Builders of small indoor wheeled robots need a ready-made brushed DC gear motor, one per wheel. It screws to a bracket by its face, carries the wheel hub on its own shaft and runs from a 6 V H-bridge, with frequent reversals and stalls of a few seconds. The robot judges wheel speed from motor voltage, so the reduction is fixed. Electrical noise must not upset the controller beside it. Users solder on their own wires.

The maker produces small motors and drives, 200,000 of this type a year. Its gearbox line loads parts from one side only, apart from the closing screws, and it cannot grind bores below 3 mm.

The bracket is 3 mm thick, with a 7 H7 centring hole and two M3 screws 17 mm apart. The screws enter the motor by 2 mm at most and are tightened to 0.5 N m. The hub has a 4 mm D-bore, 3.5 mm across the flat and 8 mm long. It ends 12.5 mm from the mounting face.

| Target or limit | Value |
|---|---|
| Frame diameter | 25 mm |
| Length behind mounting face, terminals included | 65 mm at most |
| Mass | 100 g at most |
| Reduction | 99:1, within 1% |
| No-load speed at 6 V | 57 rpm, within 10% |
| Running torque | 0.19 N m, drawing 3.3 W |
| Stall torque | 0.78 N m at least |
| Stall current | 2.5 A at most |
| Momentary torque, wheel stopped dead | 1.41 N m |
| Load across the shaft, at the hub's middle | 10 N |
| Surroundings | indoors, 0 to 40 °C, dry |
| Factory cost | 4.50 US dollars at most |

The designer's answer:

## What the wheel asks of the motor

At 99:1, 57 rpm at the wheel means about 5,600 rpm at the rotor. A motor that idles there on 6 V has a constant of 6 / 586 = 10.2 mN m per ampere. A resistance of 3.8 ohm limits the stall to 6 / 3.8 = 1.6 A.

Running at 0.55 A (3.3 W), an ideal train would give 0.55 × 0.0102 × 99 = 0.56 N m. The 0.19 N m asked needs 34% of that. Strength is governed by the 1.41 N m shock, not by running.

## Ninety-nine to one inside 25 mm

A planetary train would need three stages of about 4.6:1, with nine planets on nine pins, three carriers and a ring. A spur train zigzagging between two fixed pins needs seven toothed pieces. The cost limit decides for spur gears.

The number of stages follows from the housing's 11.6 mm inside radius. Five stages need about 10:25 teeth. At module 0.4 the pins then lie 7.0 mm off the axis and the wheels reach 7.0 + 5.2 = 12.2 mm, which is too far. Module 0.35 would fit, but the last mesh would carry 1.41 / 0.004375 = 322 N, or 322 / (3.3 × 0.35 × 0.28) = 1,000 MPa at the tooth root. The hardened steel yields at roughly 1,200 MPa, and I want more margin than that for a shock. The pinions would also keep only 0.45 mm of steel round the bore for a 2 mm pin.

So there are six stages at module 0.4: 12:22, four of 10:22, and 10:23. The ratio is 98.78:1. The pins stand 6.7 mm from the axis and 6.4 mm apart, and the wheels reach 11.3 mm. Output and rotor share the centre line.

## Teeth sized for a wheel stopped dead

The last mesh works at a radius of 6.7 × 23/33 = 4.67 mm, so 1.41 N m gives 302 N. Over 3.3 mm of face, with a form factor near 0.28, the root sees 302 / (3.3 × 0.4 × 0.28) = 820 MPa.

One mesh back the force is 139 N. A 1 mm wheel there would see 1,240 MPa, so that wheel is 2 mm wide, at 620 MPa. The next gear shares the same piece. The three fast gears have 1 mm wheels.

Only 0.67 mm of steel lies between the pinion's roots and the bore, which is too thin to press from powder. The wheel beside the pinion leaves a hob no run-out. The compound gears are therefore metal injection moulded. Their bores are too small for the maker's grinders, so they are reamed 0.03 mm over size to allow for movement in hardening.

## A web that shortens the pin

Pin A carries the last compound gear. Held only at its ends, it would span 16.6 mm and see about 1,300 MPa if both mesh forces pointed the same way. A web across the housing cuts the loaded span to 6.7 mm and the stress to about 690 MPa. Pin B keeps its long span, since a pinion must pass through the web there, but its forces are smaller. Taken the same way, it comes to about 750 MPa.

The web holds a second bush for the output shaft. With the front bush alone, the wheel load and the mesh force would both overhang a 4.3 mm bearing. With two bushes, 10 N at the hub and the running mesh put about 43 N on the front one, or some 2.5 MPa. An oil-filled bush suits that at 57 rpm and costs less than a ball bearing.

## Three castings and a flat face

The housing splits into face plate, sleeve with web, and rear plate, so everything stacks on the pins from behind. Turned aluminium would be lighter, but the mass limit doesn't require it and the machining time would count against the cost. Zinc die casting gives the sleeve with its web, the bosses and the cored holes in one shot. Then seats, lips and threads are cut, and the sleeve is turned and bored.

Two M2 × 20 screws close the box, square to the mounting holes. Their 1.6 mm heads sit in 2.2 mm recesses, so the bracket lies flat. The front bush stands out 2.5 mm at 6.98 mm diameter and serves as the pilot. It stays within the 3 mm bracket.

The M3 threads run through a plain 2.2 mm floor. At 0.5 N m a screw pulls about 0.5 / (0.2 × 0.003) = 830 N. Spread over half the thread cylinder, 9.4 mm², that is 88 MPa in the zinc.

## The motor behind it

Three wound poles are the fewest that start from any position; five would mean two more coils and segments. Ferrite arcs serve the price better than rare-earth magnets, and the length allows a 15 mm core. Three 5.7 ohm coils in delta measure 3.8 ohm while each brush touches one segment. A 1.6 mm brush also bridges the 0.6 mm slits; that shorts one coil and leaves the other two in parallel, at 2.85 ohm, or 8% less at 0 °C: 2.62 ohm. The coils are wound in 0.17 mm wire for this reason. The same turns of 0.2 mm wire, at 4 ohm a coil, would let 6 / 2 = 3 A through there.

Brush timing depends on the magnets' angle. A rigid spacer between two stops in the can sets the magnets, and a notch in the can's rim takes the brush holder's key. A ring varistor across the coils damps the sparks.

| Pieces | Material | Process |
|---|---|---|
| Face plate, sleeve, rear plate | zinc | die cast, seats cut |
| Output and rotor bushes | sintered bronze | pressed, sintered, sized, oiled |
| Stub bush; spacers | phosphor bronze; brass | turned |
| Compound gears | 42CrMo4 | metal injection moulded, reamed, hardened |
| Output gear, motor pinion | 42CrMo4 | turned, hobbed; output gear hardened |
| Output shaft | stainless 420 | turned, knurled, milled, hardened, ground |
| Gear pins, rotor shaft | stainless 420 | cut from wire, hardened, ground; rotor shaft also knurled |
| Can, end plate | DC01 steel | drawn, pierced, plated |
| Laminations | M400-50A | stamped, locked in the die |
| Segments, terminals, brush arms | copper, brass, phosphor bronze | stamped |
| Thrust washer; magnet spring | spring steel | stamped; bent |
| Holder, commutator hub, magnet spacer | PBT-GF30 | moulded |
| Core insulators, commutator ring | PA6 | moulded |
| Rotor washers | PET | die cut |

Magnets, brushes, varistor, winding wire and screws are bought.

## Current path

Current passes from a solder tag through a bronze leaf and brush to the commutator, and returns from the coils through the other brush, leaf and tag. There are no leads or board. The plastic holder keeps both tags off the steel.

## Closing it up

1. Build and wind the rotor, solder it and skim the commutator.
2. Put bearing, spacer, magnets, spring and rotor into the can. Press on the pinion while the rear is open, so an anvil can support the shaft.
3. Spread the brushes with two pins through the cap's air holes, slide the cap on and stake four tabs. Screw on the rear plate.
4. Press front bush and pins into the face plate. Stack shaft, gears and sleeve from behind, then grease.
5. Lower the motor on to the pins and drive the two long screws.

Those screws also let a motor be exchanged. The staked cap is not opened, so worn brushes end the motor's life.

## Check against the brief

| Target | Verdict |
|---|---|
| 25 mm frame | met: 25 at the gearbox, 24.5 at the can |
| Length 65 mm | met: 23 + 30.8 + 3.8 = 57.6 |
| Mass 100 g | 89 g estimated; to be weighed |
| Bracket and hub | sizes met: 6.98 pilot, M3 at 17, shaft 3.97, 3.5 across its 8 mm flat, ending 12.5 out; threads at 0.5 N m to be tested |
| 99:1 | met: 98.78 |
| 57 rpm | to be tested; estimated 54 cold, 55.5 warm |
| 0.19 N m at 3.3 W | to be tested; needs 34% efficiency |
| Stall 0.78 N m | to be tested; needs 0.78 / 1.6 = 49% efficiency at 20 °C, and 0.78 / 1.47 = 53% at 40 °C, where the winding's 3.8 ohm have risen by 8% to 4.1 ohm and it draws 6 / 4.1 = 1.46 A with each brush on one segment |
| Stall current 2.5 A | met: 1.6 A at 20 °C with each brush on one segment, and 6 / 2.62 = 2.3 A at 0 °C where a brush bridges a slit, or 2.4 A with wire 0.003 mm over size |
| 1.41 N m shock | to be tested; teeth 820 MPa, pins 750 MPa, but the sleeve is kept from turning largely by screw friction, to be worked out from the screws' preload |
| 10 N across the shaft | met: with the running mesh, about 2.5 MPa in the front bush, where oil-filled bronze takes about 14, and 29 / (2 × 1.95) = 7.4 MPa in the greased stub bush, where solid bronze takes about 25 |
| Frequent reversals | open: at full speed the rotor's own voltage adds to the supply's, and about 12 / 3.8 = 3.2 A passes brushes made for a 2.5 A peak; the H-bridge must limit the current or brake first |
| Noise, temperature | to be tested |
| Cost | not costed; spur train, zinc castings, ferrite and plain bushes serve it |

Of three weak spots I accept the backlash; the other two stay open:

- At 96% efficiency a mesh, a stall at 0 °C could reach 2.3 × 0.78 = 1.8 N m where a brush bridges a slit, above the shock rating. The last teeth would see about 820 × 1.8 / 1.41 = 1,050 MPa, below yield but with less margin than I want. The buyer must be asked to limit the H-bridge to 1.41 / 0.78 = 1.8 A; failing that, the last gears must be wider and the pins stronger.
- Tooth backlash alone lets the output turn by about 1.1°.
- A stall heats the coils with 9 to 14 W. A coil across the full 6 V takes 6.3 W into 1.5 g of copper and warms by about 11 °C a second, so the H-bridge must end it within seconds. The buyer has yet to confirm that cut-off, and the heat of repeated stalls is to be worked out.

design.py (build123d, millimetres) builds the pieces and their assembly, and ends with product, the parts list, where each made piece names the folder of its shop programs. Its other words: bodies: what moves as one, the first standing still; joins: how the copies of a body hold; joints: a tree, each at 0 in the pose drawn; flexible: thin and springy; couples: gears, screws, belts and cables; order: each copy with the way it comes from, and how far; show: about six seconds of the product at work; stands: false if it is held, hung or bolted down; mounted: what a wall, door or bench holds; set: formed after fitting; in_place: wound, tied or threaded where it sits; yearly: how many are made in a year; spec: the ratings, loads, sizes and flows of such a product; drives: what moves each axis; tools: tool points with their payload; tolerances: datums, sizes and fits that matter, by piece. Part 1 of 2:

FILE: design.py
"""25 mm brushed DC gear motor, 6 V, 98.78:1: a size-370 can motor on a six-stage spur gearbox."""

from math import acos, asin, atan2, cos, degrees, pi, radians, sin, sqrt, tan

from build123d import *


ROLL = 28
FLAT_ANGLE = -130
MOTOR_ANGLE = -15  # the line of the terminals, from the upper long screw

# Fits, on the diameter
RUN = 0.03
PRESS = 0.05  # sintered bushes
STUB_PRESS = 0.03  # the thin bush of solid bronze
CLOSE_IN = 0.03  # allowed for a bush's bore to close as it is pressed in
PIN_PRESS = 0.03  # ground 2 mm steel in reamed zinc
PINION_PRESS = 0.02  # steel on steel; the seat still passes through the front bearing
HUB_PRESS = 0.02  # filled resin, reamed, on the ground journal
PILOT_SLIP = 0.02  # the pilot enters a 7 H7 hole in the bracket
KNURL_RISE = 0.1  # a straight knurl stands so far over the bore that it cuts into
PLASTIC_PRESS = 0.05
SLIP = 0.04  # between machined faces
MOULDED_SLIP = 0.2
CUP_LIMITS = [-0.01, 0.025]  # the rotor bearings' seats, sized in the last die and gauged after plating
BEARING_LIMITS = [-0.022, 0]  # the rotor bearings' outside, sized after sintering

# Plays along the axis, edges and drafts
END_PLAY = 0.15  # at each end of a shaft or a stack of gears
FILM = 0.05  # between two gears on one pin
LEAD = 0.3  # lead-in chamfers
EDGE = 0.1  # broken edges
CAST_DRAFT = 3
RIM_DRAFT = 1
CAST_FILLET = 0.4
MOULD_DRAFT = 1

# Gearbox housing
BOX_D = 25
BOX_L = 23
FACE_RIM = 4
REAR_RIM = 4.6
SLEEVE_L = BOX_L - FACE_RIM - REAR_RIM
SLEEVE_BORE = 23.2
LIP_D = SLEEVE_BORE - SLIP
LIP_H = 0.9
ROOM_D = 21.2  # inside the lips
REAR_ROOM_D = 22.9  # where the first wheel passes
FACE_FLOOR = 2.2
REAR_FLOOR = 2
HOLE_PITCH = 17  # 25D bracket face: two M3 holes 17 apart round a 7 mm pilot
MOUNT_THREAD = 3
SCREW_D = 2
SCREW_HOLE = 2.4
SCREW_HEAD_D = 4  # ISO 7045 M2
SCREW_HEAD_H = 1.6
LONG_SCREW_L = 20
MOTOR_SCREW_L = 3
RECESS_D = 4.6
RECESS_BOSS_D = 6.2
RECESS_BOSS_Z = 3.5
SCREW_BOSS_D = 4.2
SCREW_COLLAR_Z = 5.4
MOTOR_SCREW_ANGLE = 148
MOTOR_SCREW_SEAT = 1  # zinc under the head
MOTOR_RECESS_D = 4.3
PILOT_D = 6.35  # centres the motor by its boss
RELIEF_D = 3.2  # cored holes in line with the mounting holes
PIN_BOSS_D = 3.3
RIB_W = 1.4
WINDOW_D = 5.6  # passes the pinion of gear 4
POCKET_D = 9.3  # in the web, behind gear 5
POCKET_DEPTH = 0.4
THRUST_PAD_H = 0.2  # stands over the web, and keeps the teeth of gear 5 off it

# Gears: 12:22, four of 10:22, 10:23
MODULE = 0.4
PRESSURE_ANGLE = radians(20)
ADDENDUM = 0.9
DEDENDUM = 1.2
BACKLASH = 0.05
MOTOR_TEETH = 12
WHEEL_TEETH = 22
PINION_TEETH = 10
OUTPUT_TEETH = 23
SHIFT = 0.4  # plus on the pinions, minus on the wheels
PIN_D = 2
GEAR_BORE = PIN_D + 0.03  # too small to grind, so reamed over size by what the quench may move it
PIN_L = 20.5
PIN_Z = 1.2
PIN_FOOT = 1.5
PIN_DRILL = 1.8
PIN_DRILL_Z = 0.7
PIN_RADIUS = 6.7
PIN_GAP = 6.4
PIN_A = (-PIN_GAP / 2, sqrt(PIN_RADIUS**2 - (PIN_GAP / 2) ** 2))
PIN_B = (PIN_GAP / 2, PIN_A[1])
STAGE = 2
HUB_D = 3.2
HUB_H = 0.4
SHORT_WHEEL = 1
SHORT_GEAR_L = 2 * STAGE - FILM
LONG_WHEEL = 2
LONG_PINION = 4.4
LONG_GEAR_L = LONG_PINION + LONG_WHEEL
OUTPUT_GEAR_L = 3.3  # ends short of the pinion of gear 4, whatever the end play of both
MOTOR_PINION_L = 1.9
MOTOR_PINION_Z = 18.1  # stays behind the wheel of gear 2, whatever the end play of both
SPACER_D = 3
GEAR_5_Z = 2.9
GEAR_4_Z = GEAR_5_Z + LONG_PINION - 2 * END_PLAY
GEAR_2_Z = GEAR_4_Z + LONG_GEAR_L + FILM
GEAR_3_Z = GEAR_4_Z + LONG_PINION - END_PLAY
GEAR_1_Z = GEAR_3_Z + 2 * STAGE
SPACER_L = GEAR_1_Z - GEAR_2_Z
SPACER_Z = (GEAR_4_Z - END_PLAY - SPACER_L, GEAR_2_Z + SHORT_GEAR_L + END_PLAY)
LOW_BOSS_Z = GEAR_5_Z - END_PLAY
HIGH_BOSS_Z = SPACER_Z[0]
REAR_BOSS_H = BOX_L - (SPACER_Z[1] + SPACER_L)
WEB_Z = (GEAR_5_Z + LONG_GEAR_L + END_PLAY + THRUST_PAD_H, GEAR_3_Z - END_PLAY)

# Output shaft and its bushes
SHAFT_D = 4  # takes hubs for 4 mm D-shafts
SHAFT_OUT = 12.5
FLAT_L = 8
FLAT_ACROSS = 3.5
BUSH_D = 7
BUSH_OUT = 2.5
PILOT_L = BUSH_OUT + EDGE  # the step to the press size lies under the face
BUSH_RECESS_D = 5.3
BUSH_RECESS_DEPTH = 0.6
BUSH_FLANGE_D = 7.9
FLANGE_T = 0.5
THRUST_WASHER = (7, 4.1, 0.3)  # outside, bore, thickness
OUTPUT_GEAR_Z = FACE_FLOOR + FLANGE_T + THRUST_WASHER[2] + END_PLAY
SEAT_D = 3.5  # knurled under the gear
STUB_D = 2
STUB_END_Z = 11.4
STUB_BUSH_D = 3
STUB_FLANGE_D = 3.8
COLLAR_Z = WEB_Z[0] - FLANGE_T - END_PLAY

# Can and field
CAN_D = 24.4
CAN_L = 30.8
SHEET = 0.76
CAN_BORE = CAN_D - 2 * SHEET
DRAW_RADIUS = 0.25  # inside, restruck
BAND_L = 2.4  # the mouth, sized in the last die
BAND_D = 24.5
MOUTH_D = 23.4  # its step is the end plate's seat
BEARING_D = 5
BEARING_L = 2.6
BOSS_D = 6.5
BOSS_HOLE = 3
COLLAR_D = 3.1  # drawn round the motor's threads
COLLAR_H = 2
NOTCH_W = 2.8
NOTCH_LEAD = 0.6
TAB_W = 1.6
TAB_H = 0.8
TAB_SET = (1.1, 0.4)  # reach and height once it is staked
TAB_ANGLE = 45
LANCE_Z = 2.2
LANCE_ANGLE = 36
LANCE_RADIUS = 1.6
LANCE_DEPTH = 1
MAGNET_L = 20
MAGNET_ARC = 130
MAGNET_SPACER_T = 1.1
MAGNET_SPACER_FOOT = 57  # degrees: it fills the arc between two lanced stops
AIR_GAP = 0.35
SPRING_WIRE = 0.8
SPRING_LEG = 17.1  # reaches from the can's floor to the holder's skirt
SPRING_Z = SHEET + SPRING_WIRE / 2 + FILM
SPRING_FREE = 8  # degrees that the legs spread when free: 1.4 N holds the magnets while their glue sets
SPRING_REACH = (CAN_BORE - SPRING_WIRE) / 2
SPRING_ANGLE = radians(90 - MAGNET_ARC / 2) - asin(SPRING_WIRE / 2 / SPRING_REACH)
SPRING_RADIUS = SPRING_REACH * sin(SPRING_ANGLE)

# End cap
END_PLATE_Z = CAN_L - TAB_H - SHEET
CAP_D = MOUTH_D - SLIP
KEY_W = NOTCH_W - 0.2
PAD = (5.8, 3)  # the holder's pads round the terminals
PAD_ANGLE = -7
STUD_D = 1.8
STUD_HEAD = (2.4, 0.4)  # staked hot: diameter, height
STUD_RADIUS = 9.7
STUD_SPREAD = 30
VENT_RADIUS = 4.4
VENT_W = 1
VENT_ARC = 44
AIR_HOLE_D = 1.5  # two bevelled 1.4 mm pins reach through these holes and spread the brushes while the cap goes on
AIR_HOLE_RADIUS = 6.6
AIR_HOLE_ANGLE = -67
HOLDER_WALL = 1
HOLDER_HOLE = 9.8  # leaves the vents open
SKIRT_D = CAN_BORE - 0.3
SKIRT_L = END_PLATE_Z - (LANCE_Z + MAGNET_L + 0.5)  # stands behind the magnets
TERMINAL_PITCH = 18.3
TERMINAL_W = 2
TERMINAL_T = 0.3
TERMINAL_OUT = 3.8
TERMINAL_HOLE = 1
TERMINAL_SHOULDER = 1.3  # stops on the inside of the holder
SLOT_PLAY = 0.1  # round the tinned tag
POST_H = 2.6  # the wall, rib and post that hold a terminal's tail and its leaf's foot
POST_D = 1.2
POST_RADIUS = 6.7
LUG = (0.6, 1, 0.25)  # staked out of the tag's root, outside the holder: width, length, height

# Rotor
POLES = 3
ROTOR_SHAFT_D = 2
ROTOR_SHAFT_Z = MOTOR_PINION_Z - BOX_L
ROTOR_SHAFT_L = 36.3  # its end stays 0.3 off the floor of the rear cup when the rear washer bears
BEARING_BORE = ROTOR_SHAFT_D + RUN + CLOSE_IN  # before the bearing is pressed in
KNURL_D = 2.2
KNURL_Z = (2, 22.4)  # under the insulators and the core
CORE_BORE = KNURL_D - KNURL_RISE  # passes over the journals without scoring them
CORE_D = 16.8
CORE_Z = 4.6  # set by the stop of the press, against the shaft's end
LAMINATION_T = 0.5
LAMINATIONS = 30
CORE_L = LAMINATIONS * LAMINATION_T
CORE_HUB_D = 5
TOOTH_W = 2.6
SHOE_T = 1.1
SLOT_MOUTH = 2
SLOT_D = CORE_D - 2 * SHOE_T
DIMPLE = (1, 0.2)  # half-sheared in each tooth, to lock the sheets into a stack in the die: diameter, height
DIMPLE_RADIUS = 7.1
LINER_T = 0.6  # the insulators' skirts, which line the slots; a thinner wall doesn't fill
LINER_L = CORE_L / 2 - FILM
LINER_RADIUS = 0.8  # outside their corners
INSULATOR_T = 0.6
INSULATOR_D = CORE_D - 0.4
INSULATOR_HUB = (3.8, 3.4)  # diameter, length
FENCE_H = 2.1  # passes behind the tips of the motor screws
COIL_ARC = 117
COIL_W = 10.8
COIL_T = 2.4  # of the end turns; there and in the slots the wire fills about 41% of the bundle
WIRE_D = 0.19  # over the enamel
ROTOR_WASHER = (4, 2.2, 0.25)  # outside, bore, thickness
COMMUTATOR_Z = CORE_Z + CORE_L + INSULATOR_HUB[1]
COMMUTATOR_L = END_PLATE_Z - END_PLAY - ROTOR_WASHER[2] - COMMUTATOR_Z
COMMUTATOR_D = 4.7
COMMUTATOR_BORE = ROTOR_SHAFT_D - HUB_PRESS
DOG = (1.2, 0.5)  # three, which time the commutator's slits to the core's teeth: width, height
COMMUTATOR_FLANGE = (7, 0.8)  # diameter, thickness
SEGMENT_T = 0.38
SEGMENT_L = 4.5
SEGMENT_ARC = 106
TANG_W = 1.2
TANG_NECK = 2 * SEGMENT_T + EDGE  # the bend lies clear of the curved shell
TANG_REACH = 6.6
TANG_NOTCH = (0.6, 0.3)  # in both edges, where the winder wraps the wire: width, depth
TANG_NOTCH_RADIUS = 5.8
TANG_Z = COMMUTATOR_Z + COMMUTATOR_FLANGE[1]
RING_D = 6.2
RING_L = 1.2
RING_Z = TANG_Z + TANG_NECK
VARISTOR = (10.7, 6.7, 0.6)  # passes over the commutator after winding: outside, bore, thickness

# Brush gear
BRUSH_Z = 27
BRUSH = (1.6, 2, 1.6)  # round the commutator, radial, along the axis
TENON_D = 1
ARM_T = 0.12
ARM_W = 2
ARM_ANGLE = 55
ARM_RADIUS = 0.4
ARM_FREE = 9  # degrees that the free leaf stands nearer to the axis: 0.13 N on the brush
ARM_KNEE = 6.5
ARM_TIP = 2.2  # from the brush to the tail
ARM_TAIL = 3.6  # bent outward behind the air hole, where the spreading pin meets it
ARM_TAIL_ANGLE = 95
ARM_ROOT = 10
RIVET_RADII = (7.5, 9)  # two studs, pushed out of the terminal through the leaf's foot and headed
RIVET_D = 0.4
RIVET_HEAD = (0.6, 0.15)  # diameter, height
RIVET_DIMPLE_D = 0.7
ARM_SIDE = TERMINAL_T / 2 + ARM_T  # the foot lies on the terminal's far side, where the brush's load presses it on
ARM_RISE = COMMUTATOR_D / 2 + BRUSH[1] + ARM_SIDE

UP = (Align.CENTER, Align.CENTER, Align.MIN)
OUTWARD = (Align.MIN, Align.CENTER)
SCREW_SPOTS = [(HOLE_PITCH / 2, 0), (-HOLE_PITCH / 2, 0)]
MOUNT_SPOTS = [(0, HOLE_PITCH / 2), (0, -HOLE_PITCH / 2)]


def polar(radius, angle):
    return radius * cos(radians(angle)), radius * sin(radians(angle))


def opposite(radius, angle):
    """Two spots across the axis from each other."""
    return [polar(radius, angle), polar(radius, angle + 180)]


def lean(height, angle):
    return height * tan(radians(angle))


def outline(corners, plane=Plane.XZ):
    """A face through corners (u, v). A third number rounds that corner or, if negative, chamfers it."""
    with BuildSketch(plane, mode=Mode.PRIVATE) as sketch:
        with BuildLine():
            Polyline([corner[:2] for corner in corners], close=True)
        make_face()
        for u, v, size in (corner for corner in corners if len(corner) == 3):
            vertex = sketch.vertices().sort_by_distance((u, v, 0))[0]
            if size > 0:
                fillet(vertex, size)
            else:
                chamfer(vertex, -size)
    return sketch.sketch


def bore_outline(d, z0, z1, lead):
    """Half section of a bore with a lead-in at each end."""
    r = d / 2
    return outline([(0, z0), (r + lead, z0), (r, z0 + lead), (r, z1 - lead), (r + lead, z1), (0, z1)])


def sector(inner_d, outer_d, arc):
    """Part of a ring, centred on +x."""
    with BuildSketch(mode=Mode.PRIVATE) as sketch:
        Circle(outer_d / 2)
        Circle(inner_d / 2, mode=Mode.SUBTRACT)
        Polygon((0, 0), polar(outer_d, -arc / 2), (outer_d, 0), polar(outer_d, arc / 2), align=None, mode=Mode.INTERSECT)
    return sketch.sketch


def cone(d, z0, z1, draft, root=0):
    """A drafted boss or core pin: d across at z0, narrowing toward z1 (widening, if the draft is negative). root: a fillet at its foot."""
    foot = [(0, z0 - root), (d / 2 + root, z0 - root), (d / 2 + root, z0), (d / 2, z0, root)] if root else [(0, z0), (d / 2, z0)]
    with BuildPart(mode=Mode.PRIVATE) as part:
        revolve(outline([*foot, (d / 2 - lean(abs(z1 - z0), draft), z1), (0, z1)]), Axis.Z)
    return part.part


def ring(outside, bore, thickness):
    with BuildPart(mode=Mode.PRIVATE) as part:
        with BuildSketch():
            Circle(outside / 2)
            Circle(bore / 2, mode=Mode.SUBTRACT)
        extrude(amount=thickness)
    return part.part


def involute(angle):
    return tan(angle) - angle


def shift_sum(teeth, distance):
    """The profile shift that two gears with so many teeth between them share at this centre distance."""
    working = acos(MODULE * teeth / 2 * cos(PRESSURE_ANGLE) / distance)
    return teeth * (involute(working) - involute(PRESSURE_ANGLE)) / (2 * tan(PRESSURE_ANGLE))


def gear_outline(teeth, shift, z=0):
    """Involute teeth with full round roots, at height z; one tooth points along +x."""
    pitch = MODULE * teeth / 2
    base = pitch * cos(PRESSURE_ANGLE)
    tip = pitch + MODULE * (shift + ADDENDUM)
    root = pitch + MODULE * (shift - DEDENDUM)
    thickness = MODULE * (pi / 2 + 2 * shift * tan(PRESSURE_ANGLE)) - BACKLASH / 2
    radii = [base + (tip - base) * share for share in (0, 0.1, 0.3, 0.6, 1)]
    flank = [(r, degrees(thickness / 2 / pitch + involute(PRESSURE_ANGLE) - involute(acos(base / r)))) for r in radii]
    foot, crest, step = flank[0][1], flank[-1][1], 360 / teeth
    with BuildSketch(Plane.XY.offset(z), mode=Mode.PRIVATE) as sketch:
        with BuildLine():
            for middle in (k * step for k in range(teeth)):
                Spline([polar(r, middle - half) for r, half in flank])
                ThreePointArc(polar(tip, middle - crest), polar(tip, middle), polar(tip, middle + crest))
                Spline([polar(r, middle + half) for r, half in reversed(flank)])
                ThreePointArc(polar(base, middle + foot), polar(root, middle + step / 2), polar(base, middle + step - foot))
        make_face()
    return sketch.sketch


# Gearbox

OUTPUT_SHIFT = shift_sum(OUTPUT_TEETH + PINION_TEETH, PIN_RADIUS) - SHIFT
MOTOR_SHIFT = shift_sum(MOTOR_TEETH + WHEEL_TEETH, PIN_RADIUS) + SHIFT


def make_face_plate():
    """The mounting face lies on z = 0, the gear room above it."""
    rim, room, seat, top = BOX_D / 2, ROOM_D / 2, BUSH_D / 2, FACE_RIM + LIP_H
    with BuildPart() as part:
        revolve(outline([(seat, 0), (rim - lean(FACE_RIM, RIM_DRAFT), 0, 2 * EDGE), (rim, FACE_RIM, -EDGE), (LIP_D / 2, FACE_RIM),
                         (LIP_D / 2, top, -LEAD), (room + lean(top - FACE_FLOOR, CAST_DRAFT), top), (room, FACE_FLOOR, CAST_FILLET),
                         (seat, FACE_FLOOR, -LEAD)]), Axis.Z)
        # Bosses behind the screw heads and under the gear pins
        with Locations(SCREW_SPOTS):
            add(cone(RECESS_BOSS_D, FACE_FLOOR, RECESS_BOSS_Z, CAST_DRAFT, LEAD))
        with Locations(SCREW_SPOTS[1]):
            add(cone(SCREW_BOSS_D, RECESS_BOSS_Z, SCREW_COLLAR_Z, CAST_DRAFT))
        for pin, height in ((PIN_A, LOW_BOSS_Z), (PIN_B, HIGH_BOSS_Z)):
            with Locations(pin):
                add(cone(PIN_BOSS_D, FACE_FLOOR, height, RIM_DRAFT, CAST_FILLET))
        with BuildSketch(Plane.XY.offset(FACE_FLOOR)):
            with PolarLocations(PIN_RADIUS, 1, degrees(atan2(PIN_B[1], PIN_B[0]))):
                Rectangle(LIP_D / 2 - PIN_RADIUS, RIB_W, align=OUTWARD)
        extrude(amount=RECESS_BOSS_Z - FACE_FLOOR, taper=CAST_DRAFT)
        # Cored recesses and holes for the long screws
        with Locations(SCREW_SPOTS):
            add(cone(RECESS_D, 0, FACE_FLOOR, CAST_DRAFT), mode=Mode.SUBTRACT)
            add(cone(SCREW_HOLE, FACE_FLOOR, SCREW_COLLAR_Z, -CAST_DRAFT), mode=Mode.SUBTRACT)
        with Locations(MOUNT_SPOTS):
            Cylinder(MOUNT_THREAD / 2, FACE_FLOOR, align=UP, mode=Mode.SUBTRACT)
        # Blind seats of the gear pins
        for pin, height in ((PIN_A, LOW_BOSS_Z), (PIN_B, HIGH_BOSS_Z)):
            with Locations((*pin, height)):
                CounterSinkHole(PIN_D / 2, PIN_D / 2 + EDGE, height - PIN_Z, 90)
                Hole(PIN_DRILL / 2, height - PIN_DRILL_Z)
    return part.part


def make_sleeve():
    """The seam with the face plate lies on z = 0."""
    rim, bore, seat = BOX_D / 2, SLEEVE_BORE / 2, STUB_BUSH_D / 2
    front, back = (z - FACE_RIM for z in WEB_Z)
    pad, edge, mouth, floor = SCREW_BOSS_D / 2, POCKET_D / 2, front - THRUST_PAD_H - EDGE, front + POCKET_DEPTH
    with BuildPart() as part:
        revolve(outline([(seat, front), (bore, front, CAST_FILLET), (bore, 0, -EDGE), (rim, 0, -EDGE), (rim, SLEEVE_L, -EDGE),
                         (bore, SLEEVE_L, -EDGE), (bore, back, CAST_FILLET), (seat, back)]), Axis.Z)
        pocket = revolve(outline([(pad - EDGE, mouth), (edge, mouth), (edge - EDGE, floor, LEAD), (pad, floor, LEAD)]), Axis.Z, mode=Mode.PRIVATE)
        with Locations(PIN_A):
            add(cone(SCREW_BOSS_D + EDGE, floor, front - THRUST_PAD_H, CAST_DRAFT))
            add(pocket, mode=Mode.SUBTRACT)
            Hole(PIN_D / 2)
        with Locations(PIN_B):
            add(cone(WINDOW_D, back, front, -CAST_DRAFT), mode=Mode.SUBTRACT)
        with Locations(SCREW_SPOTS):
            add(cone(SCREW_HOLE, back, front, -CAST_DRAFT), mode=Mode.SUBTRACT)
    return part.part


def make_rear_plate():
    """The face that lies on the motor is on z = 0, the gear room above it."""
    rim, room, seat, top = BOX_D / 2, REAR_ROOM_D / 2, PILOT_D / 2, REAR_RIM + LIP_H
    with BuildPart() as part:
        # Half a lip with the two screw lugs; the wheels take the room of its other half
        with BuildSketch(Plane.XY.offset(REAR_FLOOR)):
            add(sector(ROOM_D, BOX_D, 180), rotation=-90)
            with PolarLocations((HOLE_PITCH + BOX_D) / 4, 2):
                SlotCenterToCenter((BOX_D - HOLE_PITCH) / 2, SCREW_BOSS_D)
        extrude(amount=top - REAR_FLOOR, taper=CAST_DRAFT)
        revolve(outline([(0, 0), (LIP_D / 2, 0), (LIP_D / 2, top, -LEAD), (0, top)]), Axis.Z, mode=Mode.INTERSECT)
        revolve(outline([(seat, 0, -LEAD), (rim - lean(REAR_RIM, RIM_DRAFT), 0, 2 * EDGE), (rim, REAR_RIM, -EDGE),
                         (room + lean(REAR_RIM - REAR_FLOOR, 2 * RIM_DRAFT), REAR_RIM), (room, REAR_FLOOR, CAST_FILLET), (seat, REAR_FLOOR)]), Axis.Z)
        with Locations(PIN_A, PIN_B):
            add(cone(PIN_BOSS_D + 2 * EDGE, REAR_FLOOR, REAR_BOSS_H, CAST_DRAFT, CAST_FILLET))
        with Locations((*PIN_A, REAR_BOSS_H), (*PIN_B, REAR_BOSS_H)):
            CounterSinkHole(PIN_D / 2, PIN_D / 2 + 2 * EDGE, counter_sink_angle=90)
        with Locations([(*spot, top) for spot in SCREW_SPOTS]):
            CounterSinkHole(SCREW_D / 2, SCREW_D / 2 + 2 * EDGE, counter_sink_angle=90)
        with Locations(opposite(HOLE_PITCH / 2, 180 - MOTOR_SCREW_ANGLE)):
            add(cone(SCREW_HOLE, 0, MOTOR_SCREW_SEAT, -CAST_DRAFT), mode=Mode.SUBTRACT)
            add(cone(MOTOR_RECESS_D, MOTOR_SCREW_SEAT, REAR_FLOOR + CAST_FILLET, -CAST_DRAFT), mode=Mode.SUBTRACT)
        with Locations(MOUNT_SPOTS):
            add(cone(RELIEF_D, 0, REAR_FLOOR, -CAST_DRAFT), mode=Mode.SUBTRACT)
    return part.part


def make_output_bush():
    """The nose, which is the 7 mm pilot, lies on z = 0; only the length in the face plate has the press size."""
    r, pilot, bore, recess = (BUSH_D + PRESS) / 2, (BUSH_D - PILOT_SLIP) / 2, (SHAFT_D + CLOSE_IN) / 2, BUSH_RECESS_D / 2
    shoulder = BUSH_OUT + FACE_FLOOR
    with BuildPart() as part:
        revolve(outline([(bore, BUSH_RECESS_DEPTH), (recess - EDGE, BUSH_RECESS_DEPTH), (recess, 0), (pilot, 0, -LEAD), (pilot, PILOT_L), (r, PILOT_L),
                         (r, shoulder), (BUSH_FLANGE_D / 2, shoulder), (BUSH_FLANGE_D / 2, shoulder + FLANGE_T), (bore, shoulder + FLANGE_T, -LEAD)]), Axis.Z)
    return part.part


def make_stub_bush():
    """The flange's thrust face lies on z = 0."""
    r, bore, length = (STUB_BUSH_D + STUB_PRESS) / 2, (STUB_D + CLOSE_IN) / 2, FLANGE_T + WEB_Z[1] - WEB_Z[0]
    with BuildPart() as part:
        revolve(outline([(bore, 0), (STUB_FLANGE_D / 2, 0), (STUB_FLANGE_D / 2, FLANGE_T), (r, FLANGE_T), (r, length, -2 * EDGE), (bore, length)]), Axis.Z)
    return part.part


def make_output_shaft():
    """z = 0 lies in the mounting face; the flat faces +x."""
    r, seat, collar, stub = (SHAFT_D - RUN) / 2, (SEAT_D + KNURL_RISE) / 2, (SEAT_D - SLIP) / 2, (STUB_D - RUN) / 2
    seat_end = OUTPUT_GEAR_Z + OUTPUT_GEAR_L
    with BuildPart() as part:
        revolve(outline([(0, -SHAFT_OUT), (r, -SHAFT_OUT, -LEAD), (r, OUTPUT_GEAR_Z), (seat, OUTPUT_GEAR_Z), (seat, seat_end),
                         (collar, seat_end + LEAD), (collar, COLLAR_Z, -EDGE), (stub, COLLAR_Z), (stub, STUB_END_Z, -LEAD), (0, STUB_END_Z)]), Axis.Z)
        with Locations((FLAT_ACROSS - r, 0, -SHAFT_OUT)):
            Box(SHAFT_D, SHAFT_D, FLAT_L, align=(*OUTWARD, Align.MIN), mode=Mode.SUBTRACT)
    return part.part


# The compound gears are too thin-walled to press from powder and leave a hob no run-out, so they are metal injection moulded
def compound_gear(length, wheel, nose):
    """From z = 0: a plain thrust nose, the pinion, the wheel."""
    wheel_z = length - wheel
    with BuildPart() as part:
        Cylinder(HUB_D / 2, length, align=UP)
        extrude(gear_outline(PINION_TEETH, SHIFT, nose), wheel_z - nose)
        extrude(gear_outline(WHEEL_TEETH, -SHIFT, wheel_z), wheel)
        Hole(GEAR_BORE / 2)
    return part.part


def make_short_gear():
    return compound_gear(SHORT_GEAR_L, SHORT_WHEEL, HUB_H)


def make_long_gear():
    return compound_gear(LONG_GEAR_L, LONG_WHEEL, 0)


def make_output_gear():
    with BuildPart() as part:
        extrude(gear_outline(OUTPUT_TEETH, OUTPUT_SHIFT), OUTPUT_GEAR_L)
        revolve(bore_outline(SEAT_D, 0, OUTPUT_GEAR_L, EDGE), Axis.Z, mode=Mode.SUBTRACT)
    return part.part


def make_motor_pinion():
    with BuildPart() as part:
        extrude(gear_outline(MOTOR_TEETH, MOTOR_SHIFT), MOTOR_PINION_L)
        revolve(bore_outline(ROTOR_SHAFT_D, 0, MOTOR_PINION_L, EDGE), Axis.Z, mode=Mode.SUBTRACT)
    return part.part


def make_spacer():
    return ring(SPACER_D, PIN_D + EDGE, SPACER_L)


def make_thrust_washer():
    return ring(*THRUST_WASHER)


def make_gear_pin():
    """The foot, on z = 0, is pressed into the face plate; the gears run on the rest."""
    foot, r = (PIN_D + PIN_PRESS) / 2, (PIN_D - RUN) / 2
    with BuildPart() as part:
        revolve(outline([(0, 0), (foot, 0, -2 * EDGE), (foot, PIN_FOOT), (r, PIN_FOOT), (r, PIN_L, -LEAD), (0, PIN_L)]), Axis.Z)
    return part.part


def pan_screw(length):
    """ISO 7045 M2, with a cross recess."""
    r, head = SCREW_D / 2, SCREW_HEAD_D / 2
    wing = [(-1.1, SCREW_HEAD_H), (-0.35, 0.4), (0.35, 0.4), (1.1, SCREW_HEAD_H)]
    with BuildPart() as part:
        revolve(outline([(0, -length), (r, -length, -0.24), (r, 0), (head, 0), (head, SCREW_HEAD_H, 0.85), (0, SCREW_HEAD_H)]), Axis.Z)
        for plane in (Plane.XZ, Plane.YZ):
            extrude(outline(wing, plane), 0.25, both=True, mode=Mode.SUBTRACT)
    return part.part


def make_long_screw():
    return pan_screw(LONG_SCREW_L)


def make_motor_screw():
    return pan_screw(MOTOR_SCREW_L)


# Stator

CAN_THREAD_SPOTS = opposite(HOLE_PITCH / 2, MOTOR_SCREW_ANGLE - MOTOR_ANGLE)


def collar():
    """A small cup, drawn inward from the can's face and then tapped."""
    r, foot = COLLAR_D / 2, COLLAR_D / 2 + 2 * DRAW_RADIUS
    with BuildPart(mode=Mode.PRIVATE) as part:
        revolve(outline([(0, 0), (foot, 0), (foot, SHEET), (r, SHEET, DRAW_RADIUS), (r, COLLAR_H, 2 * DRAW_RADIUS), (0, COLLAR_H)]), Axis.Z)
    return part.part


def can_profiles():
    """Outside and inside of the drawn shell, each from the boss to the rim."""
    r, bore, boss, seat = CAN_D / 2, CAN_BORE / 2, (PILOT_D - SLIP) / 2, BEARING_D / 2
    step, wide = CAN_L - BAND_L, DRAW_RADIUS + SHEET
    outside = [(boss, -BEARING_L, wide), (boss, 0, DRAW_RADIUS), (r, 0, wide), (r, step), (BAND_D / 2, step), (BAND_D / 2, CAN_L)]
    inside = [(seat, SHEET - BEARING_L, DRAW_RADIUS), (seat, SHEET, wide), (bore, SHEET, DRAW_RADIUS), (bore, END_PLATE_Z),
              (MOUTH_D / 2, END_PLATE_Z), (MOUTH_D / 2, CAN_L - LEAD), (MOUTH_D / 2 + EDGE, CAN_L)]
    return outside, inside


def notch_corners():
    """The key notch, with a lead-in at the rim: across it, and along the axis."""
    half = NOTCH_W / 2
    side = [(half, CAN_L - BAND_L), (half, CAN_L - NOTCH_LEAD), (half + 2 * NOTCH_LEAD, CAN_L + NOTCH_LEAD)]
    return side + [(-u, z) for u, z in reversed(side)]


def drawn_can():
    """The can before its stops are lanced and its tabs staked. Its face lies on z = 0, the key notch on +x."""
    outside, inside = can_profiles()
    with BuildPart(mode=Mode.PRIVATE) as part:
        revolve(outline([(BOSS_HOLE / 2, -BEARING_L), *outside, *reversed(inside), (BOSS_HOLE / 2, SHEET - BEARING_L)]), Axis.Z)
        with Locations(CAN_THREAD_SPOTS):
            add(collar())
            Cylinder(SCREW_D / 2, COLLAR_H, align=UP, mode=Mode.SUBTRACT)
        extrude(outline(notch_corners(), Plane.YZ), CAN_D, dir=(1, 0, 0), mode=Mode.SUBTRACT)
    return part.part


def lance(radius):
    """The scoop of a lancing punch in a wall of this radius, on +x; its cut edge faces the magnets."""
    with BuildPart(mode=Mode.PRIVATE) as part:
        with Locations((radius + LANCE_RADIUS - LANCE_DEPTH, 0, LANCE_Z)):
            Sphere(LANCE_RADIUS)
        Cylinder(radius + EDGE, LANCE_Z, align=UP, rotation=(0, 0, 180), mode=Mode.INTERSECT)
    return part.part


def make_can():
    r, root = BAND_D / 2, CAN_L - TAB_H
    reach, height = TAB_SET
    arc = degrees(TAB_W / r)
    upright = [(r - reach, root), (r + EDGE, root), (r + EDGE, CAN_L), (r - reach, CAN_L)]
    staked = [(r - reach, root), (r, root), (r - height, root + height), (r - reach, root + height)]
    with BuildPart() as part:
        add(drawn_can())
        # Two stops in front of each magnet
        for angle in (LANCE_ANGLE, -LANCE_ANGLE):
            with PolarLocations(0, 2, angle):
                add(lance(CAN_BORE / 2))
                add(lance(CAN_D / 2), mode=Mode.SUBTRACT)
        # Four tabs of the rim, staked over the end plate
        for angle in range(TAB_ANGLE, 360, 90):
            side = Plane.XZ.rotated((0, 0, angle - arc / 2))
            revolve(outline(upright, side), Axis.Z, arc, mode=Mode.SUBTRACT)
            revolve(outline(staked, side), Axis.Z, arc)
    return part.part


def make_magnet():
    with BuildPart() as part:
        extrude(sector(CORE_D + 2 * AIR_GAP, CAN_BORE - SLIP, MAGNET_ARC), MAGNET_L)
        chamfer(part.edges().filter_by(GeomType.CIRCLE).group_by(SortBy.RADIUS)[-1], LEAD)
    return part.part


def make_magnet_spacer():
    """About the motor's axis, on +x. Its foot, below z = 0, is keyed between two lanced stops; the spring pushes both magnets
    against its flanks, which clocks the field to the can's notch and so to the brushes."""
    outer = CAN_BORE - SLIP
    inner = outer - 2 * MAGNET_SPACER_T
    with BuildPart() as part:
        extrude(sector(inner, outer, 180 - MAGNET_ARC), MAGNET_L)
        extrude(sector(inner, outer, MAGNET_SPACER_FOOT), SHEET - LANCE_Z)
        chamfer(part.edges().group_by(Axis.Z)[0].filter_by(GeomType.CIRCLE).group_by(SortBy.RADIUS)[-1], LEAD)
    return part.part


def make_magnet_spring():
    """A hairpin: the bow's centre is the origin, the legs run along +z."""
    with BuildPart() as part:
        with BuildLine(Plane.YZ):
            Line((SPRING_RADIUS, SPRING_LEG), (SPRING_RADIUS, 0))
            ThreePointArc((SPRING_RADIUS, 0), (0, -SPRING_RADIUS), (-SPRING_RADIUS, 0))
            Line((-SPRING_RADIUS, 0), (-SPRING_RADIUS, SPRING_LEG))
        with BuildSketch(Plane((0, SPRING_RADIUS, SPRING_LEG))):
            Circle(SPRING_WIRE / 2)
        sweep()
    return part.part


def make_rotor_bearing():
    """Each chamfer ends in a land, so that the punches have no feather edge."""
    r = (BEARING_D + PRESS) / 2
    end = [(0, 0), (r - EDGE - LEAD, 0), (r - EDGE, LEAD), (r, LEAD)]
    with BuildPart() as part:
        revolve(outline(end + [(u, BEARING_L - z) for u, z in reversed(end)]), Axis.Z)
        revolve(bore_outline(BEARING_BORE, 0, BEARING_L, EDGE), Axis.Z, mode=Mode.SUBTRACT)
    return part.part


# End cap

STUD_SPOTS = opposite(STUD_RADIUS, PAD_ANGLE + STUD_SPREAD) + opposite(STUD_RADIUS, PAD_ANGLE - STUD_SPREAD)
AIR_HOLE_SPOTS = opposite(AIR_HOLE_RADIUS, AIR_HOLE_ANGLE)


def key_outline(play=0):
    """The holder's key, which lies in the can's notch and sets the brush timing."""
    root = (TERMINAL_PITCH + TERMINAL_W) / 2
    with BuildSketch(mode=Mode.PRIVATE) as sketch:
        with Locations((root, 0)):
            Rectangle(BAND_D / 2 - EDGE - root, KEY_W + play, align=OUTWARD)
    return sketch.sketch


def pad_outlines(play=0):
    with BuildSketch(mode=Mode.PRIVATE) as sketch:
        with PolarLocations(TERMINAL_PITCH / 2, 2, PAD_ANGLE):
            SlotOverall(PAD[0] + play, PAD[1] + play, rotation=90)
    return sketch.sketch


def vent_outlines():
    with BuildSketch(mode=Mode.PRIVATE) as sketch:
        with BuildLine(mode=Mode.PRIVATE):
            arc = CenterArc((0, 0), VENT_RADIUS, -VENT_ARC / 2, VENT_ARC)
        with PolarLocations(0, 2):
            SlotArc(arc, VENT_W)
    return sketch.sketch


def make_end_plate():
    """The inner face lies on z = 0, and its rim on the steel step in the can's mouth."""
    boss, seat, wide = BOSS_D / 2, BEARING_D / 2, DRAW_RADIUS + SHEET
    with BuildPart() as part:
        Cylinder(CAP_D / 2, SHEET, align=UP)
        Hole(BOSS_D)
        revolve(outline([(0, BEARING_L), (seat, BEARING_L, DRAW_RADIUS), (seat, 0, wide), (BOSS_D, 0), (BOSS_D, SHEET),
                         (boss, SHEET, DRAW_RADIUS), (boss, BEARING_L + SHEET, wide), (0, BEARING_L + SHEET)]), Axis.Z)
        extrude(pad_outlines(MOULDED_SLIP), SHEET, mode=Mode.SUBTRACT)
        extrude(key_outline(MOULDED_SLIP), SHEET, mode=Mode.SUBTRACT)
        extrude(vent_outlines(), SHEET, both=True, mode=Mode.SUBTRACT)
        with Locations(STUD_SPOTS):
            Hole(STUD_D / 2)
        with Locations(AIR_HOLE_SPOTS):
            Hole(AIR_HOLE_D / 2)
    return part.part


def terminal_corners():
    """Across the tag, and along the axis from the end plate's inner face."""
    half, tip, tail = TERMINAL_W / 2, CAN_L + TERMINAL_OUT - END_PLATE_Z, BRUSH_Z - ARM_W / 2 - END_PLATE_Z
    inner, corner, nose = -half - TERMINAL_SHOULDER, TERMINAL_T / 2, 0.35 * TERMINAL_W
    return [(-half, tip, nose), (-half, -HOLDER_WALL, corner), (inner, -HOLDER_WALL, corner), (inner, tail, corner), (half, tail, corner), (half, tip, nose)]


TERMINAL_EYE = (0, CAN_L + TERMINAL_OUT - END_PLATE_Z - TERMINAL_W / 2)
TERMINAL_PLACES = [Rot(Z=angle) * Pos(TERMINAL_PITCH / 2, TERMINAL_T / 2) * Rot(X=90) for angle in (0, 180)]


def blanked_terminal():
    """Flat on z = 0, the solder tag toward +y."""
    with BuildPart(mode=Mode.PRIVATE) as part:
        extrude(outline(terminal_corners(), Plane.XY), TERMINAL_T)
        with Locations(TERMINAL_EYE):
            Hole(TERMINAL_HOLE / 2)
    return part.part


def make_terminal():
    width, length, height = LUG
    head_d, head_h = RIVET_HEAD
    with BuildPart() as part:
        add(blanked_terminal())
        for z, mode in ((TERMINAL_T, Mode.ADD), (0, Mode.SUBTRACT)):
            extrude(outline([(SHEET, z), (SHEET + length, z), (SHEET, z + height)], Plane.YZ), width / 2, both=True, mode=mode)
        with Locations([(radius - TERMINAL_PITCH / 2, BRUSH_Z - END_PLATE_Z) for radius in RIVET_RADII]):
            Cylinder(RIVET_D / 2, TERMINAL_T + ARM_T, align=UP)
            Cylinder(RIVET_DIMPLE_D / 2, head_h, align=UP, mode=Mode.SUBTRACT)
            with Locations((0, 0, TERMINAL_T + ARM_T)):
                Cylinder(head_d / 2, head_h, align=UP)
    return part.part


def brush_posts():
    """Inside the holder, on +x: a wall behind the terminal's tail, and a rib and a post in front of the leaf's foot, clear of the rivets."""
    face, foot, end = TERMINAL_T / 2, -ARM_SIDE - SLIP, SKIRT_D / 2 - HOLDER_WALL / 2
    rib = RIVET_RADII[1] + RIVET_HEAD[0] / 2 + EDGE
    with BuildPart(mode=Mode.PRIVATE) as part:
        with BuildSketch(Plane.XY.offset(-HOLDER_WALL)):
            with Locations((end, face)):
                Rectangle(end - POST_RADIUS, HOLDER_WALL, align=(Align.MAX, Align.MIN))
            with Locations((end, foot)):
                Rectangle(end - rib, HOLDER_WALL, align=Align.MAX)
            with Locations((POST_RADIUS, foot - POST_D / 2)):
                Circle(POST_D / 2)
        extrude(amount=-POST_H)
        chamfer(part.edges().group_by(Axis.Z)[0], LEAD)
    return part.part


def tag_slot():
    """Through the holder's floor and pad, on +x: flush with the wall that guides the tag, and funnelled on its other three sides."""
    width, gap = TERMINAL_W + SLOT_PLAY, TERMINAL_T + SLOT_PLAY
    with BuildPart(mode=Mode.PRIVATE) as part:
        for z, lead in ((-HOLDER_WALL - LEAD, LEAD), (-HOLDER_WALL, LEAD), (LEAD - HOLDER_WALL, 0), (SHEET, 0)):
            with BuildSketch(Plane((TERMINAL_PITCH / 2, TERMINAL_T / 2, z))):
                Rectangle(width + lead / 2, gap + lead, align=(Align.CENTER, Align.MAX))
        loft(ruled=True)
    return part.part


def moulded_holder(stud_length):
    """The brush holder before its studs are staked. The face that lies on the end plate is on z = 0, the skirt below it."""
    skirt, hole, taper = SKIRT_D / 2, HOLDER_HOLE / 2, lean(SKIRT_L, MOULD_DRAFT / 2)
    with BuildPart(mode=Mode.PRIVATE) as part:
        revolve(outline([(hole, 0), (skirt, 0), (skirt - taper, -SKIRT_L, -LEAD), (skirt - HOLDER_WALL + taper, -SKIRT_L),
                         (skirt - HOLDER_WALL, -HOLDER_WALL, LEAD), (hole, -HOLDER_WALL)]), Axis.Z)
        with Locations(AIR_HOLE_SPOTS):
            Hole(AIR_HOLE_D / 2)
        extrude(pad_outlines(), SHEET, taper=MOULD_DRAFT)
        chamfer(part.edges().group_by(Axis.Z)[-1], 2 * EDGE)
        # The key stops short of the notch's floor, so that the staking loads only steel
        extrude(key_outline(), SHEET)
        extrude(key_outline(), CAN_L - BAND_L + EDGE - END_PLATE_Z)
        with Locations(STUD_SPOTS):
            add(cone(STUD_D - EDGE, 0, stud_length, CAST_DRAFT))
        posts, slot = brush_posts(), tag_slot()
        with PolarLocations(0, 2):
            add(posts)
            add(slot, mode=Mode.SUBTRACT)
    return part.part


def make_brush_holder():
    """It hangs on the end plate by four studs, staked hot."""
    shank, head, top = STUD_D / 2, STUD_HEAD[0] / 2, SHEET + STUD_HEAD[1]
    with BuildPart() as part:
        add(moulded_holder(SHEET))
        staked = revolve(outline([(0, 0), (shank, 0), (shank, SHEET), (head, SHEET), (head, top, LEAD), (0, top)]), Axis.Z, mode=Mode.PRIVATE)
        with Locations(STUD_SPOTS):
            add(staked)
    return part.part


def make_brush_arm():
    """The foot lies on z = 0 from x = 0, and the leaf steps up to the brush along +x; its tail turns up beyond the brush."""
    knee, end = ARM_ROOT - ARM_KNEE, ARM_ROOT + ARM_TIP
    elbow, mitre, wide = knee + ARM_RISE / tan(radians(ARM_ANGLE)), lean(ARM_T, ARM_ANGLE / 2), ARM_RADIUS + ARM_T
    tail = Vector(end, ARM_RISE) + polar(ARM_TAIL, ARM_TAIL_ANGLE)
    back = tail + polar(ARM_T, ARM_TAIL_ANGLE + 90)
    with BuildPart() as part:
        extrude(outline([(0, 0), (knee, 0, wide), (elbow, ARM_RISE, ARM_RADIUS), (end, ARM_RISE, wide), (tail.X, tail.Y), (back.X, back.Y),
                         (end - lean(ARM_T, ARM_TAIL_ANGLE / 2), ARM_RISE + ARM_T, ARM_RADIUS),
                         (elbow - mitre, ARM_RISE + ARM_T, wide), (knee - mitre, ARM_T, ARM_RADIUS), (0, ARM_T)]), ARM_W / 2, both=True)
        with Locations((ARM_ROOT, 0, ARM_RISE)):
            Hole(TENON_D / 2)
        with Locations([(ARM_ROOT - radius, 0) for radius in RIVET_RADII]):
            Hole(RIVET_D / 2)
    return part.part


def make_brush():
    """The origin lies on the commutator's axis, the brush out along +y."""
    width, length, height = BRUSH
    back = COMMUTATOR_D / 2 + length
    with BuildPart() as part:
        with BuildSketch():
            Rectangle(width, back, align=(Align.CENTER, Align.MIN))
            Circle(COMMUTATOR_D / 2, mode=Mode.SUBTRACT)
        extrude(amount=height / 2, both=True)
        with BuildSketch(Plane.ZX.offset(back)):
            Circle((TENON_D - SLIP) / 2)
        extrude(amount=TENON_D / 2)
    return part.part


# Rotor


def make_rotor_shaft():
    """The pinion's end lies on z = 0; a straight knurl stands between the two ground journals."""
    r, seat, crest = ROTOR_SHAFT_D / 2, (ROTOR_SHAFT_D + PINION_PRESS) / 2, KNURL_D / 2
    start, end = (z - ROTOR_SHAFT_Z for z in KNURL_Z)
    with BuildPart() as part:
        revolve(outline([(0, 0), (seat, 0, -LEAD), (seat, MOTOR_PINION_L), (r, MOTOR_PINION_L + LEAD), (r, start - LEAD), (crest, start),
                         (crest, end), (r, end + LEAD), (r, ROTOR_SHAFT_L, -LEAD), (0, ROTOR_SHAFT_L)]), Axis.Z)
    return part.part


def make_lamination():
    with BuildPart() as part:
        with BuildSketch() as sketch:
            Circle(CORE_D / 2)
            Circle(CORE_D / 2 - SHOE_T, mode=Mode.SUBTRACT)
            with PolarLocations(0, POLES, 180 / POLES):
                Rectangle(CORE_D, SLOT_MOUTH, align=OUTWARD, mode=Mode.SUBTRACT)
            with PolarLocations(0, POLES):
                Rectangle((CORE_D - SHOE_T) / 2, TOOTH_W, align=OUTWARD)
            Circle(CORE_HUB_D / 2)
            fillet(sketch.vertices().filter_by(lambda corner: abs(corner.Y) > EDGE), LEAD)
            Circle(CORE_BORE / 2, mode=Mode.SUBTRACT)
        extrude(amount=LAMINATION_T)
        for z, mode in ((LAMINATION_T, Mode.ADD), (0, Mode.SUBTRACT)):
            with Locations((0, 0, z)), PolarLocations(DIMPLE_RADIUS, POLES):
                Cylinder(DIMPLE[0] / 2, DIMPLE[1], align=UP, mode=mode)
    return part.part


def slot_outline(inset=0):
    """The slot on +x, between the core's hub, two teeth and their shoes; smaller all round by inset."""
    with BuildSketch(mode=Mode.PRIVATE) as sketch:
        add(sector(CORE_HUB_D + 2 * inset, SLOT_D - 2 * inset, 360 / POLES))
        with PolarLocations(0, POLES, 180 / POLES):
            Rectangle(CORE_D, TOOTH_W + 2 * inset, align=OUTWARD, mode=Mode.SUBTRACT)
        fillet(sketch.vertices().filter_by(lambda corner: abs(corner.Y) > EDGE), LINER_RADIUS - inset)
    return sketch.sketch


def liner():
    """Lines the slot on +x from shoe tip to shoe tip, from z = 0 down to the core's middle; it tapers to its end."""
    with BuildPart(mode=Mode.PRIVATE) as part:
        with BuildSketch():
            add(slot_outline())
            add(slot_outline(LINER_T), mode=Mode.SUBTRACT)
            with Locations((SLOT_D / 2, 0)):
                Rectangle(2 * SHOE_T, SLOT_MOUTH, mode=Mode.SUBTRACT)
        extrude(amount=-LINER_L)
        draft(part.faces().sort_by(Axis.Z)[1:-1], Plane.XY, -MOULD_DRAFT / 2)
        chamfer(part.edges().group_by(Axis.Z)[0], EDGE)
    return part.part


def dog(start, z):
    """A wedge along +x from the radius start, hanging from height z."""
    half, height = DOG[0] / 2, DOG[1]
    with BuildPart(mode=Mode.PRIVATE) as part:
        extrude(outline([(half, z), (-half, z), (-half / 2, z - height), (half / 2, z - height)], Plane.YZ.offset(start)), INSULATOR_HUB[0] / 2 + EDGE - start)
    return part.part


def make_core_insulator():
    """Covers the core's end at z = 0. Three liners keep the wire off the steel and clock it to the teeth; a fence on each shoe holds the end turns in."""
    bore, hub, fence, rim, hub_l = CORE_BORE / 2, INSULATOR_HUB[0] / 2, SLOT_D / 2 - LINER_T + EDGE, INSULATOR_D / 2, INSULATOR_HUB[1]
    skirt, slot = liner(), slot_outline(LINER_T)
    with BuildPart() as part:
        revolve(outline([(bore, 0, -EDGE), (rim, 0), (rim, FENCE_H), (fence, FENCE_H, -LEAD), (fence, INSULATOR_T), (hub, INSULATOR_T),
                         (hub - lean(hub_l, MOULD_DRAFT), hub_l), (bore, hub_l, -EDGE)]), Axis.Z)
        with BuildSketch():
            with PolarLocations(0, POLES, 180 / POLES):
                add(slot)
            with PolarLocations(SLOT_D / 2, POLES, 180 / POLES):
                Rectangle(2 * SHOE_T, SLOT_MOUTH)
        extrude(amount=FENCE_H, mode=Mode.SUBTRACT)
        with PolarLocations(DIMPLE_RADIUS, POLES):
            Cylinder((DIMPLE[0] + MOULDED_SLIP) / 2, DIMPLE[1], align=UP, mode=Mode.SUBTRACT)
        with PolarLocations(0, POLES, 180 / POLES):
            add(skirt)
            add(dog(0, hub_l), mode=Mode.SUBTRACT)
    return part.part


def make_coil():
    """The bundle of turns round the tooth on +x, about the core's middle. Each lead is wrapped round the neck of a tang."""
    inside = CORE_L + 2 * INSULATOR_T
    hub, shoe, end = INSULATOR_HUB[0] / 2 + EDGE, SLOT_D / 2 - LINER_T - FILM, inside / 2 + COIL_T
    tang, neck = TANG_Z + SEGMENT_T / 2 - CORE_Z - CORE_L / 2, TANG_W - 2 * TANG_NOTCH[1]
    slot = slot_outline(LINER_T)
    with BuildPart() as part:
        section = [(hub, -end, COIL_T / 4), (shoe, -end, COIL_T / 2), (shoe, end, COIL_T / 2), (hub, end, COIL_T / 4)]
        revolve(outline(section, Plane.XZ.rotated((0, 0, -COIL_ARC / 2))), Axis.Z, COIL_ARC)
        with BuildSketch(Plane.YZ):
            RectangleRounded(COIL_W, 2 * (end + FILM), COIL_W / 3)
        extrude(amount=CORE_D, mode=Mode.INTERSECT)
        with BuildSketch():
            Circle(CORE_D / 2)
            with PolarLocations(0, POLES, 180 / POLES):
                add(slot, mode=Mode.SUBTRACT)
        extrude(amount=inside / 2, both=True, mode=Mode.SUBTRACT)
        for side in (1, -1):
            wrap = Plane(Rot(Z=side * 180 / POLES) * Pos(TANG_NOTCH_RADIUS + side * WIRE_D / 2, 0, tang) * Plane.YZ.location)
            with BuildSketch(wrap):
                RectangleRounded(neck + 2 * WIRE_D, SEGMENT_T + 2 * WIRE_D, WIRE_D)
                Rectangle(neck, SEGMENT_T, mode=Mode.SUBTRACT)
            extrude(amount=WIRE_D / 2, both=True)
            start = Vector((hub + shoe) / 2, side * COIL_W / 3, inside / 2)
            lead = wrap.from_local_coords((-side * neck / 2, -(SEGMENT_T + WIRE_D) / 2)) - start
            with BuildSketch(Plane(start, z_dir=lead)):
                Circle(WIRE_D / 2)
            extrude(amount=lead.length)
    return part.part


def make_commutator_hub():
    """Pressed on the ground journal. Nothing behind the track stands proud of it, so that the brushes slide on with the cap."""
    r, bore = COMMUTATOR_D / 2 - SEGMENT_T, COMMUTATOR_BORE / 2
    flange_d, flange_t = COMMUTATOR_FLANGE
    with BuildPart() as part:
        revolve(outline([(bore, 0, -EDGE), (flange_d / 2, 0), (flange_d / 2, flange_t), (r, flange_t), (r, COMMUTATOR_L, -LEAD), (bore, COMMUTATOR_L)]), Axis.Z)
        with PolarLocations(0, POLES, 180 / POLES):
            add(dog(bore + 2 * EDGE, 0))
        # Three lugs: they clock the segments by their tangs, stop the ring and centre the varistor
        with BuildSketch(Plane.XY.offset(flange_t)):
            Circle((VARISTOR[1] - MOULDED_SLIP) / 2)
            Circle(r, mode=Mode.SUBTRACT)
            with PolarLocations(0, POLES, 180 / POLES):
                Rectangle(flange_d, TANG_W + 3 * EDGE, align=OUTWARD, mode=Mode.SUBTRACT)
        extrude(amount=TANG_NECK)
    return part.part

def make_segment():
    """About the rotor's axis, centred on +x; the tang lies on z = 0."""
    r = COMMUTATOR_D / 2
    inner = r - SEGMENT_T
    with BuildPart() as part:
        with BuildSketch(Plane.XY.offset(TANG_NECK)):
            add(sector(2 * inner, COMMUTATOR_D, SEGMENT_ARC))
        extrude(amount=SEGMENT_L - TANG_NECK)
        extrude(outline([(inner, TANG_NECK), (inner, 0, 2 * SEGMENT_T), (TANG_REACH, 0), (TANG_REACH, SEGMENT_T),
                         (r, SEGMENT_T, SEGMENT_T), (r, TANG_NECK)]), TANG_W / 2, both=True)
        with Locations([(TANG_NOTCH_RADIUS, side * TANG_W / 2) for side in (1, -1)]):
            Box(TANG_NOTCH[0], 2 * TANG_NOTCH[1], SEGMENT_T, align=UP, mode=Mode.SUBTRACT)
    return part.part


def make_commutator_ring():
    """Stretched over the segments next to their tangs, which draws them down on the hub."""
    bore = (COMMUTATOR_D - PLASTIC_PRESS) / 2
    with BuildPart() as part:
        revolve(outline([(bore, 0, -EDGE), (RING_D / 2, 0), (RING_D / 2, RING_L), (bore, RING_L, -EDGE)]), Axis.Z)
    return part.part


def make_varistor():
    return ring(*VARISTOR)


def make_rotor_washer():
    return ring(*ROTOR_WASHER)


# The train, from the output back to the rotor: joint, gear, centre, station, teeth of its pinion, teeth of its wheel
TRAIN = [
    ("output", "Output gear-1", (0, 0), OUTPUT_GEAR_Z, None, OUTPUT_TEETH),
    ("gear 5", "Long gear-2", PIN_A, GEAR_5_Z, PINION_TEETH, WHEEL_TEETH),
    ("gear 4", "Long gear-1", PIN_B, GEAR_4_Z, PINION_TEETH, WHEEL_TEETH),
    ("gear 3", "Short gear-3", PIN_A, GEAR_3_Z, PINION_TEETH, WHEEL_TEETH),
    ("gear 2", "Short gear-2", PIN_B, GEAR_2_Z, PINION_TEETH, WHEEL_TEETH),
    ("gear 1", "Short gear-1", PIN_A, GEAR_1_Z, PINION_TEETH, WHEEL_TEETH),
    ("rotor", "Motor pinion-1", (0, 0), MOTOR_PINION_Z, MOTOR_TEETH, None),
]
MESHES = list(zip(TRAIN, TRAIN[1:]))


def mesh_angles():
    """The angle at which each pinion's teeth stand in the gaps of the wheel that it drives."""
    angles = {"output": FLAT_ANGLE}
    for (slow, _, at, _, _, wheel), (fast, _, to, _, pinion, _) in MESHES:
        line = degrees(atan2(to[1] - at[1], to[0] - at[0]))
        angles[fast] = (line + 180 + 180 / pinion - (angles[slow] - line) * wheel / pinion) % (360 / pinion)
    return angles


ANGLES = mesh_angles()
BOX = Plane((0, 0, BOX_D / 2), x_dir=(0, sin(radians(ROLL)), cos(radians(ROLL))), z_dir=(1, 0, 0)).location
MOTOR = BOX * Pos(Z=BOX_L) * Rot(Z=MOTOR_ANGLE)
ROTOR = BOX * Pos(Z=BOX_L) * Rot(Z=ANGLES["rotor"])
CAP = MOTOR * Pos(Z=END_PLATE_Z)
GEAR = {joint: BOX * Pos(*centre, z) * Rot(Z=ANGLES[joint]) for joint, _, centre, z, _, _ in TRAIN}
POLE_ANGLES = range(0, 360, 360 // POLES)

if __name__ == "__main__":
    short_gear, long_gear, gear_pin, spacer = make_short_gear(), make_long_gear(), make_gear_pin(), make_spacer()
    long_screw, motor_screw, magnet, rotor_bearing = make_long_screw(), make_motor_screw(), make_magnet(), make_rotor_bearing()
    terminal, brush_arm, brush, rotor_washer = make_terminal(), make_brush_arm(), make_brush(), make_rotor_washer()
    lamination, core_insulator, coil, segment = make_lamination(), make_core_insulator(), make_coil(), make_segment()
    assembly = Compound(children=[
        BOX * make_face_plate(),  # Face plate-1
        BOX * Pos(Z=FACE_RIM) * make_sleeve(),  # Sleeve-1
        BOX * Pos(Z=BOX_L) * Rot(Y=180) * make_rear_plate(),  # Rear plate-1
        BOX * Pos(Z=-BUSH_OUT) * make_output_bush(),  # Output bush-1
        BOX * Pos(Z=WEB_Z[0] - FLANGE_T) * make_stub_bush(),  # Stub bush-1
        BOX * Pos(Z=FACE_FLOOR + FLANGE_T) * make_thrust_washer(),  # Thrust washer-1
        BOX * Rot(Z=FLAT_ANGLE) * make_output_shaft(),  # Output shaft-1
        GEAR["output"] * make_output_gear(),  # Output gear-1
        *[GEAR[joint] * short_gear for joint in ("gear 1", "gear 2", "gear 3")],  # Short gear
        *[GEAR[joint] * long_gear for joint in ("gear 4", "gear 5")],  # Long gear
        GEAR["rotor"] * make_motor_pinion(),  # Motor pinion-1
        *[BOX * Pos(*pin, PIN_Z) * gear_pin for pin in (PIN_A, PIN_B)],  # Gear pin
        *[BOX * Pos(*PIN_B, z) * spacer for z in SPACER_Z],  # Spacer
        *[BOX * Pos(*spot, FACE_FLOOR) * Rot(X=180) * long_screw for spot in SCREW_SPOTS],  # Long screw
        *[MOTOR * Pos(*spot, -MOTOR_SCREW_SEAT) * Rot(X=180) * motor_screw for spot in CAN_THREAD_SPOTS],  # Motor screw
        MOTOR * make_can(),  # Can-1
        *[MOTOR * Pos(Z=LANCE_Z) * Rot(Z=angle) * magnet for angle in (90, -90)],  # Magnet
        MOTOR * Pos(Z=LANCE_Z) * Rot(Z=180) * make_magnet_spacer(),  # Magnet spacer-1
        MOTOR * Pos(SPRING_REACH * cos(SPRING_ANGLE), 0, SPRING_Z + SPRING_RADIUS) * make_magnet_spring(),  # Magnet spring-1
        *[MOTOR * Pos(Z=z) * rotor_bearing for z in (SHEET - BEARING_L, END_PLATE_Z)],  # Rotor bearing
        CAP * make_end_plate(),  # End plate-1
        CAP * make_brush_holder(),  # Brush holder-1
        *[CAP * place * terminal for place in TERMINAL_PLACES],  # Terminal
        *[MOTOR * Rot(Z=angle) * Pos(-ARM_ROOT, ARM_SIDE, BRUSH_Z) * Rot(X=90) * brush_arm for angle in (180, 0)],  # Brush arm
        *[MOTOR * Pos(Z=BRUSH_Z) * Rot(Z=angle) * brush for angle in (0, 180)],  # Brush
        ROTOR * Pos(Z=ROTOR_SHAFT_Z) * make_rotor_shaft(),  # Rotor shaft-1
        *[ROTOR * Pos(Z=CORE_Z + k * LAMINATION_T) * lamination for k in range(LAMINATIONS)],  # Lamination
        ROTOR * Pos(Z=CORE_Z) * Rot(X=180) * core_insulator,  # Core insulator-1
        ROTOR * Pos(Z=CORE_Z + CORE_L) * core_insulator,  # Core insulator-2
        *[ROTOR * Pos(Z=CORE_Z + CORE_L / 2) * Rot(Z=angle) * coil for angle in POLE_ANGLES],  # Coil
        ROTOR * Pos(Z=COMMUTATOR_Z) * make_commutator_hub(),  # Commutator hub-1
        *[ROTOR * Pos(Z=TANG_Z) * Rot(Z=angle + 180 / POLES) * segment for angle in POLE_ANGLES],  # Segment
        ROTOR * Pos(Z=RING_Z) * make_commutator_ring(),  # Commutator ring-1
        ROTOR * Pos(Z=TANG_Z + SEGMENT_T) * make_varistor(),  # Varistor-1
        *[ROTOR * Pos(Z=z) * rotor_washer for z in (CORE_Z - INSULATOR_HUB[1] - ROTOR_WASHER[2], COMMUTATOR_Z + COMMUTATOR_L)],  # Rotor washer
    ])


def copies(piece, count):
    return [f"{piece}-{k + 1}" for k in range(count)]
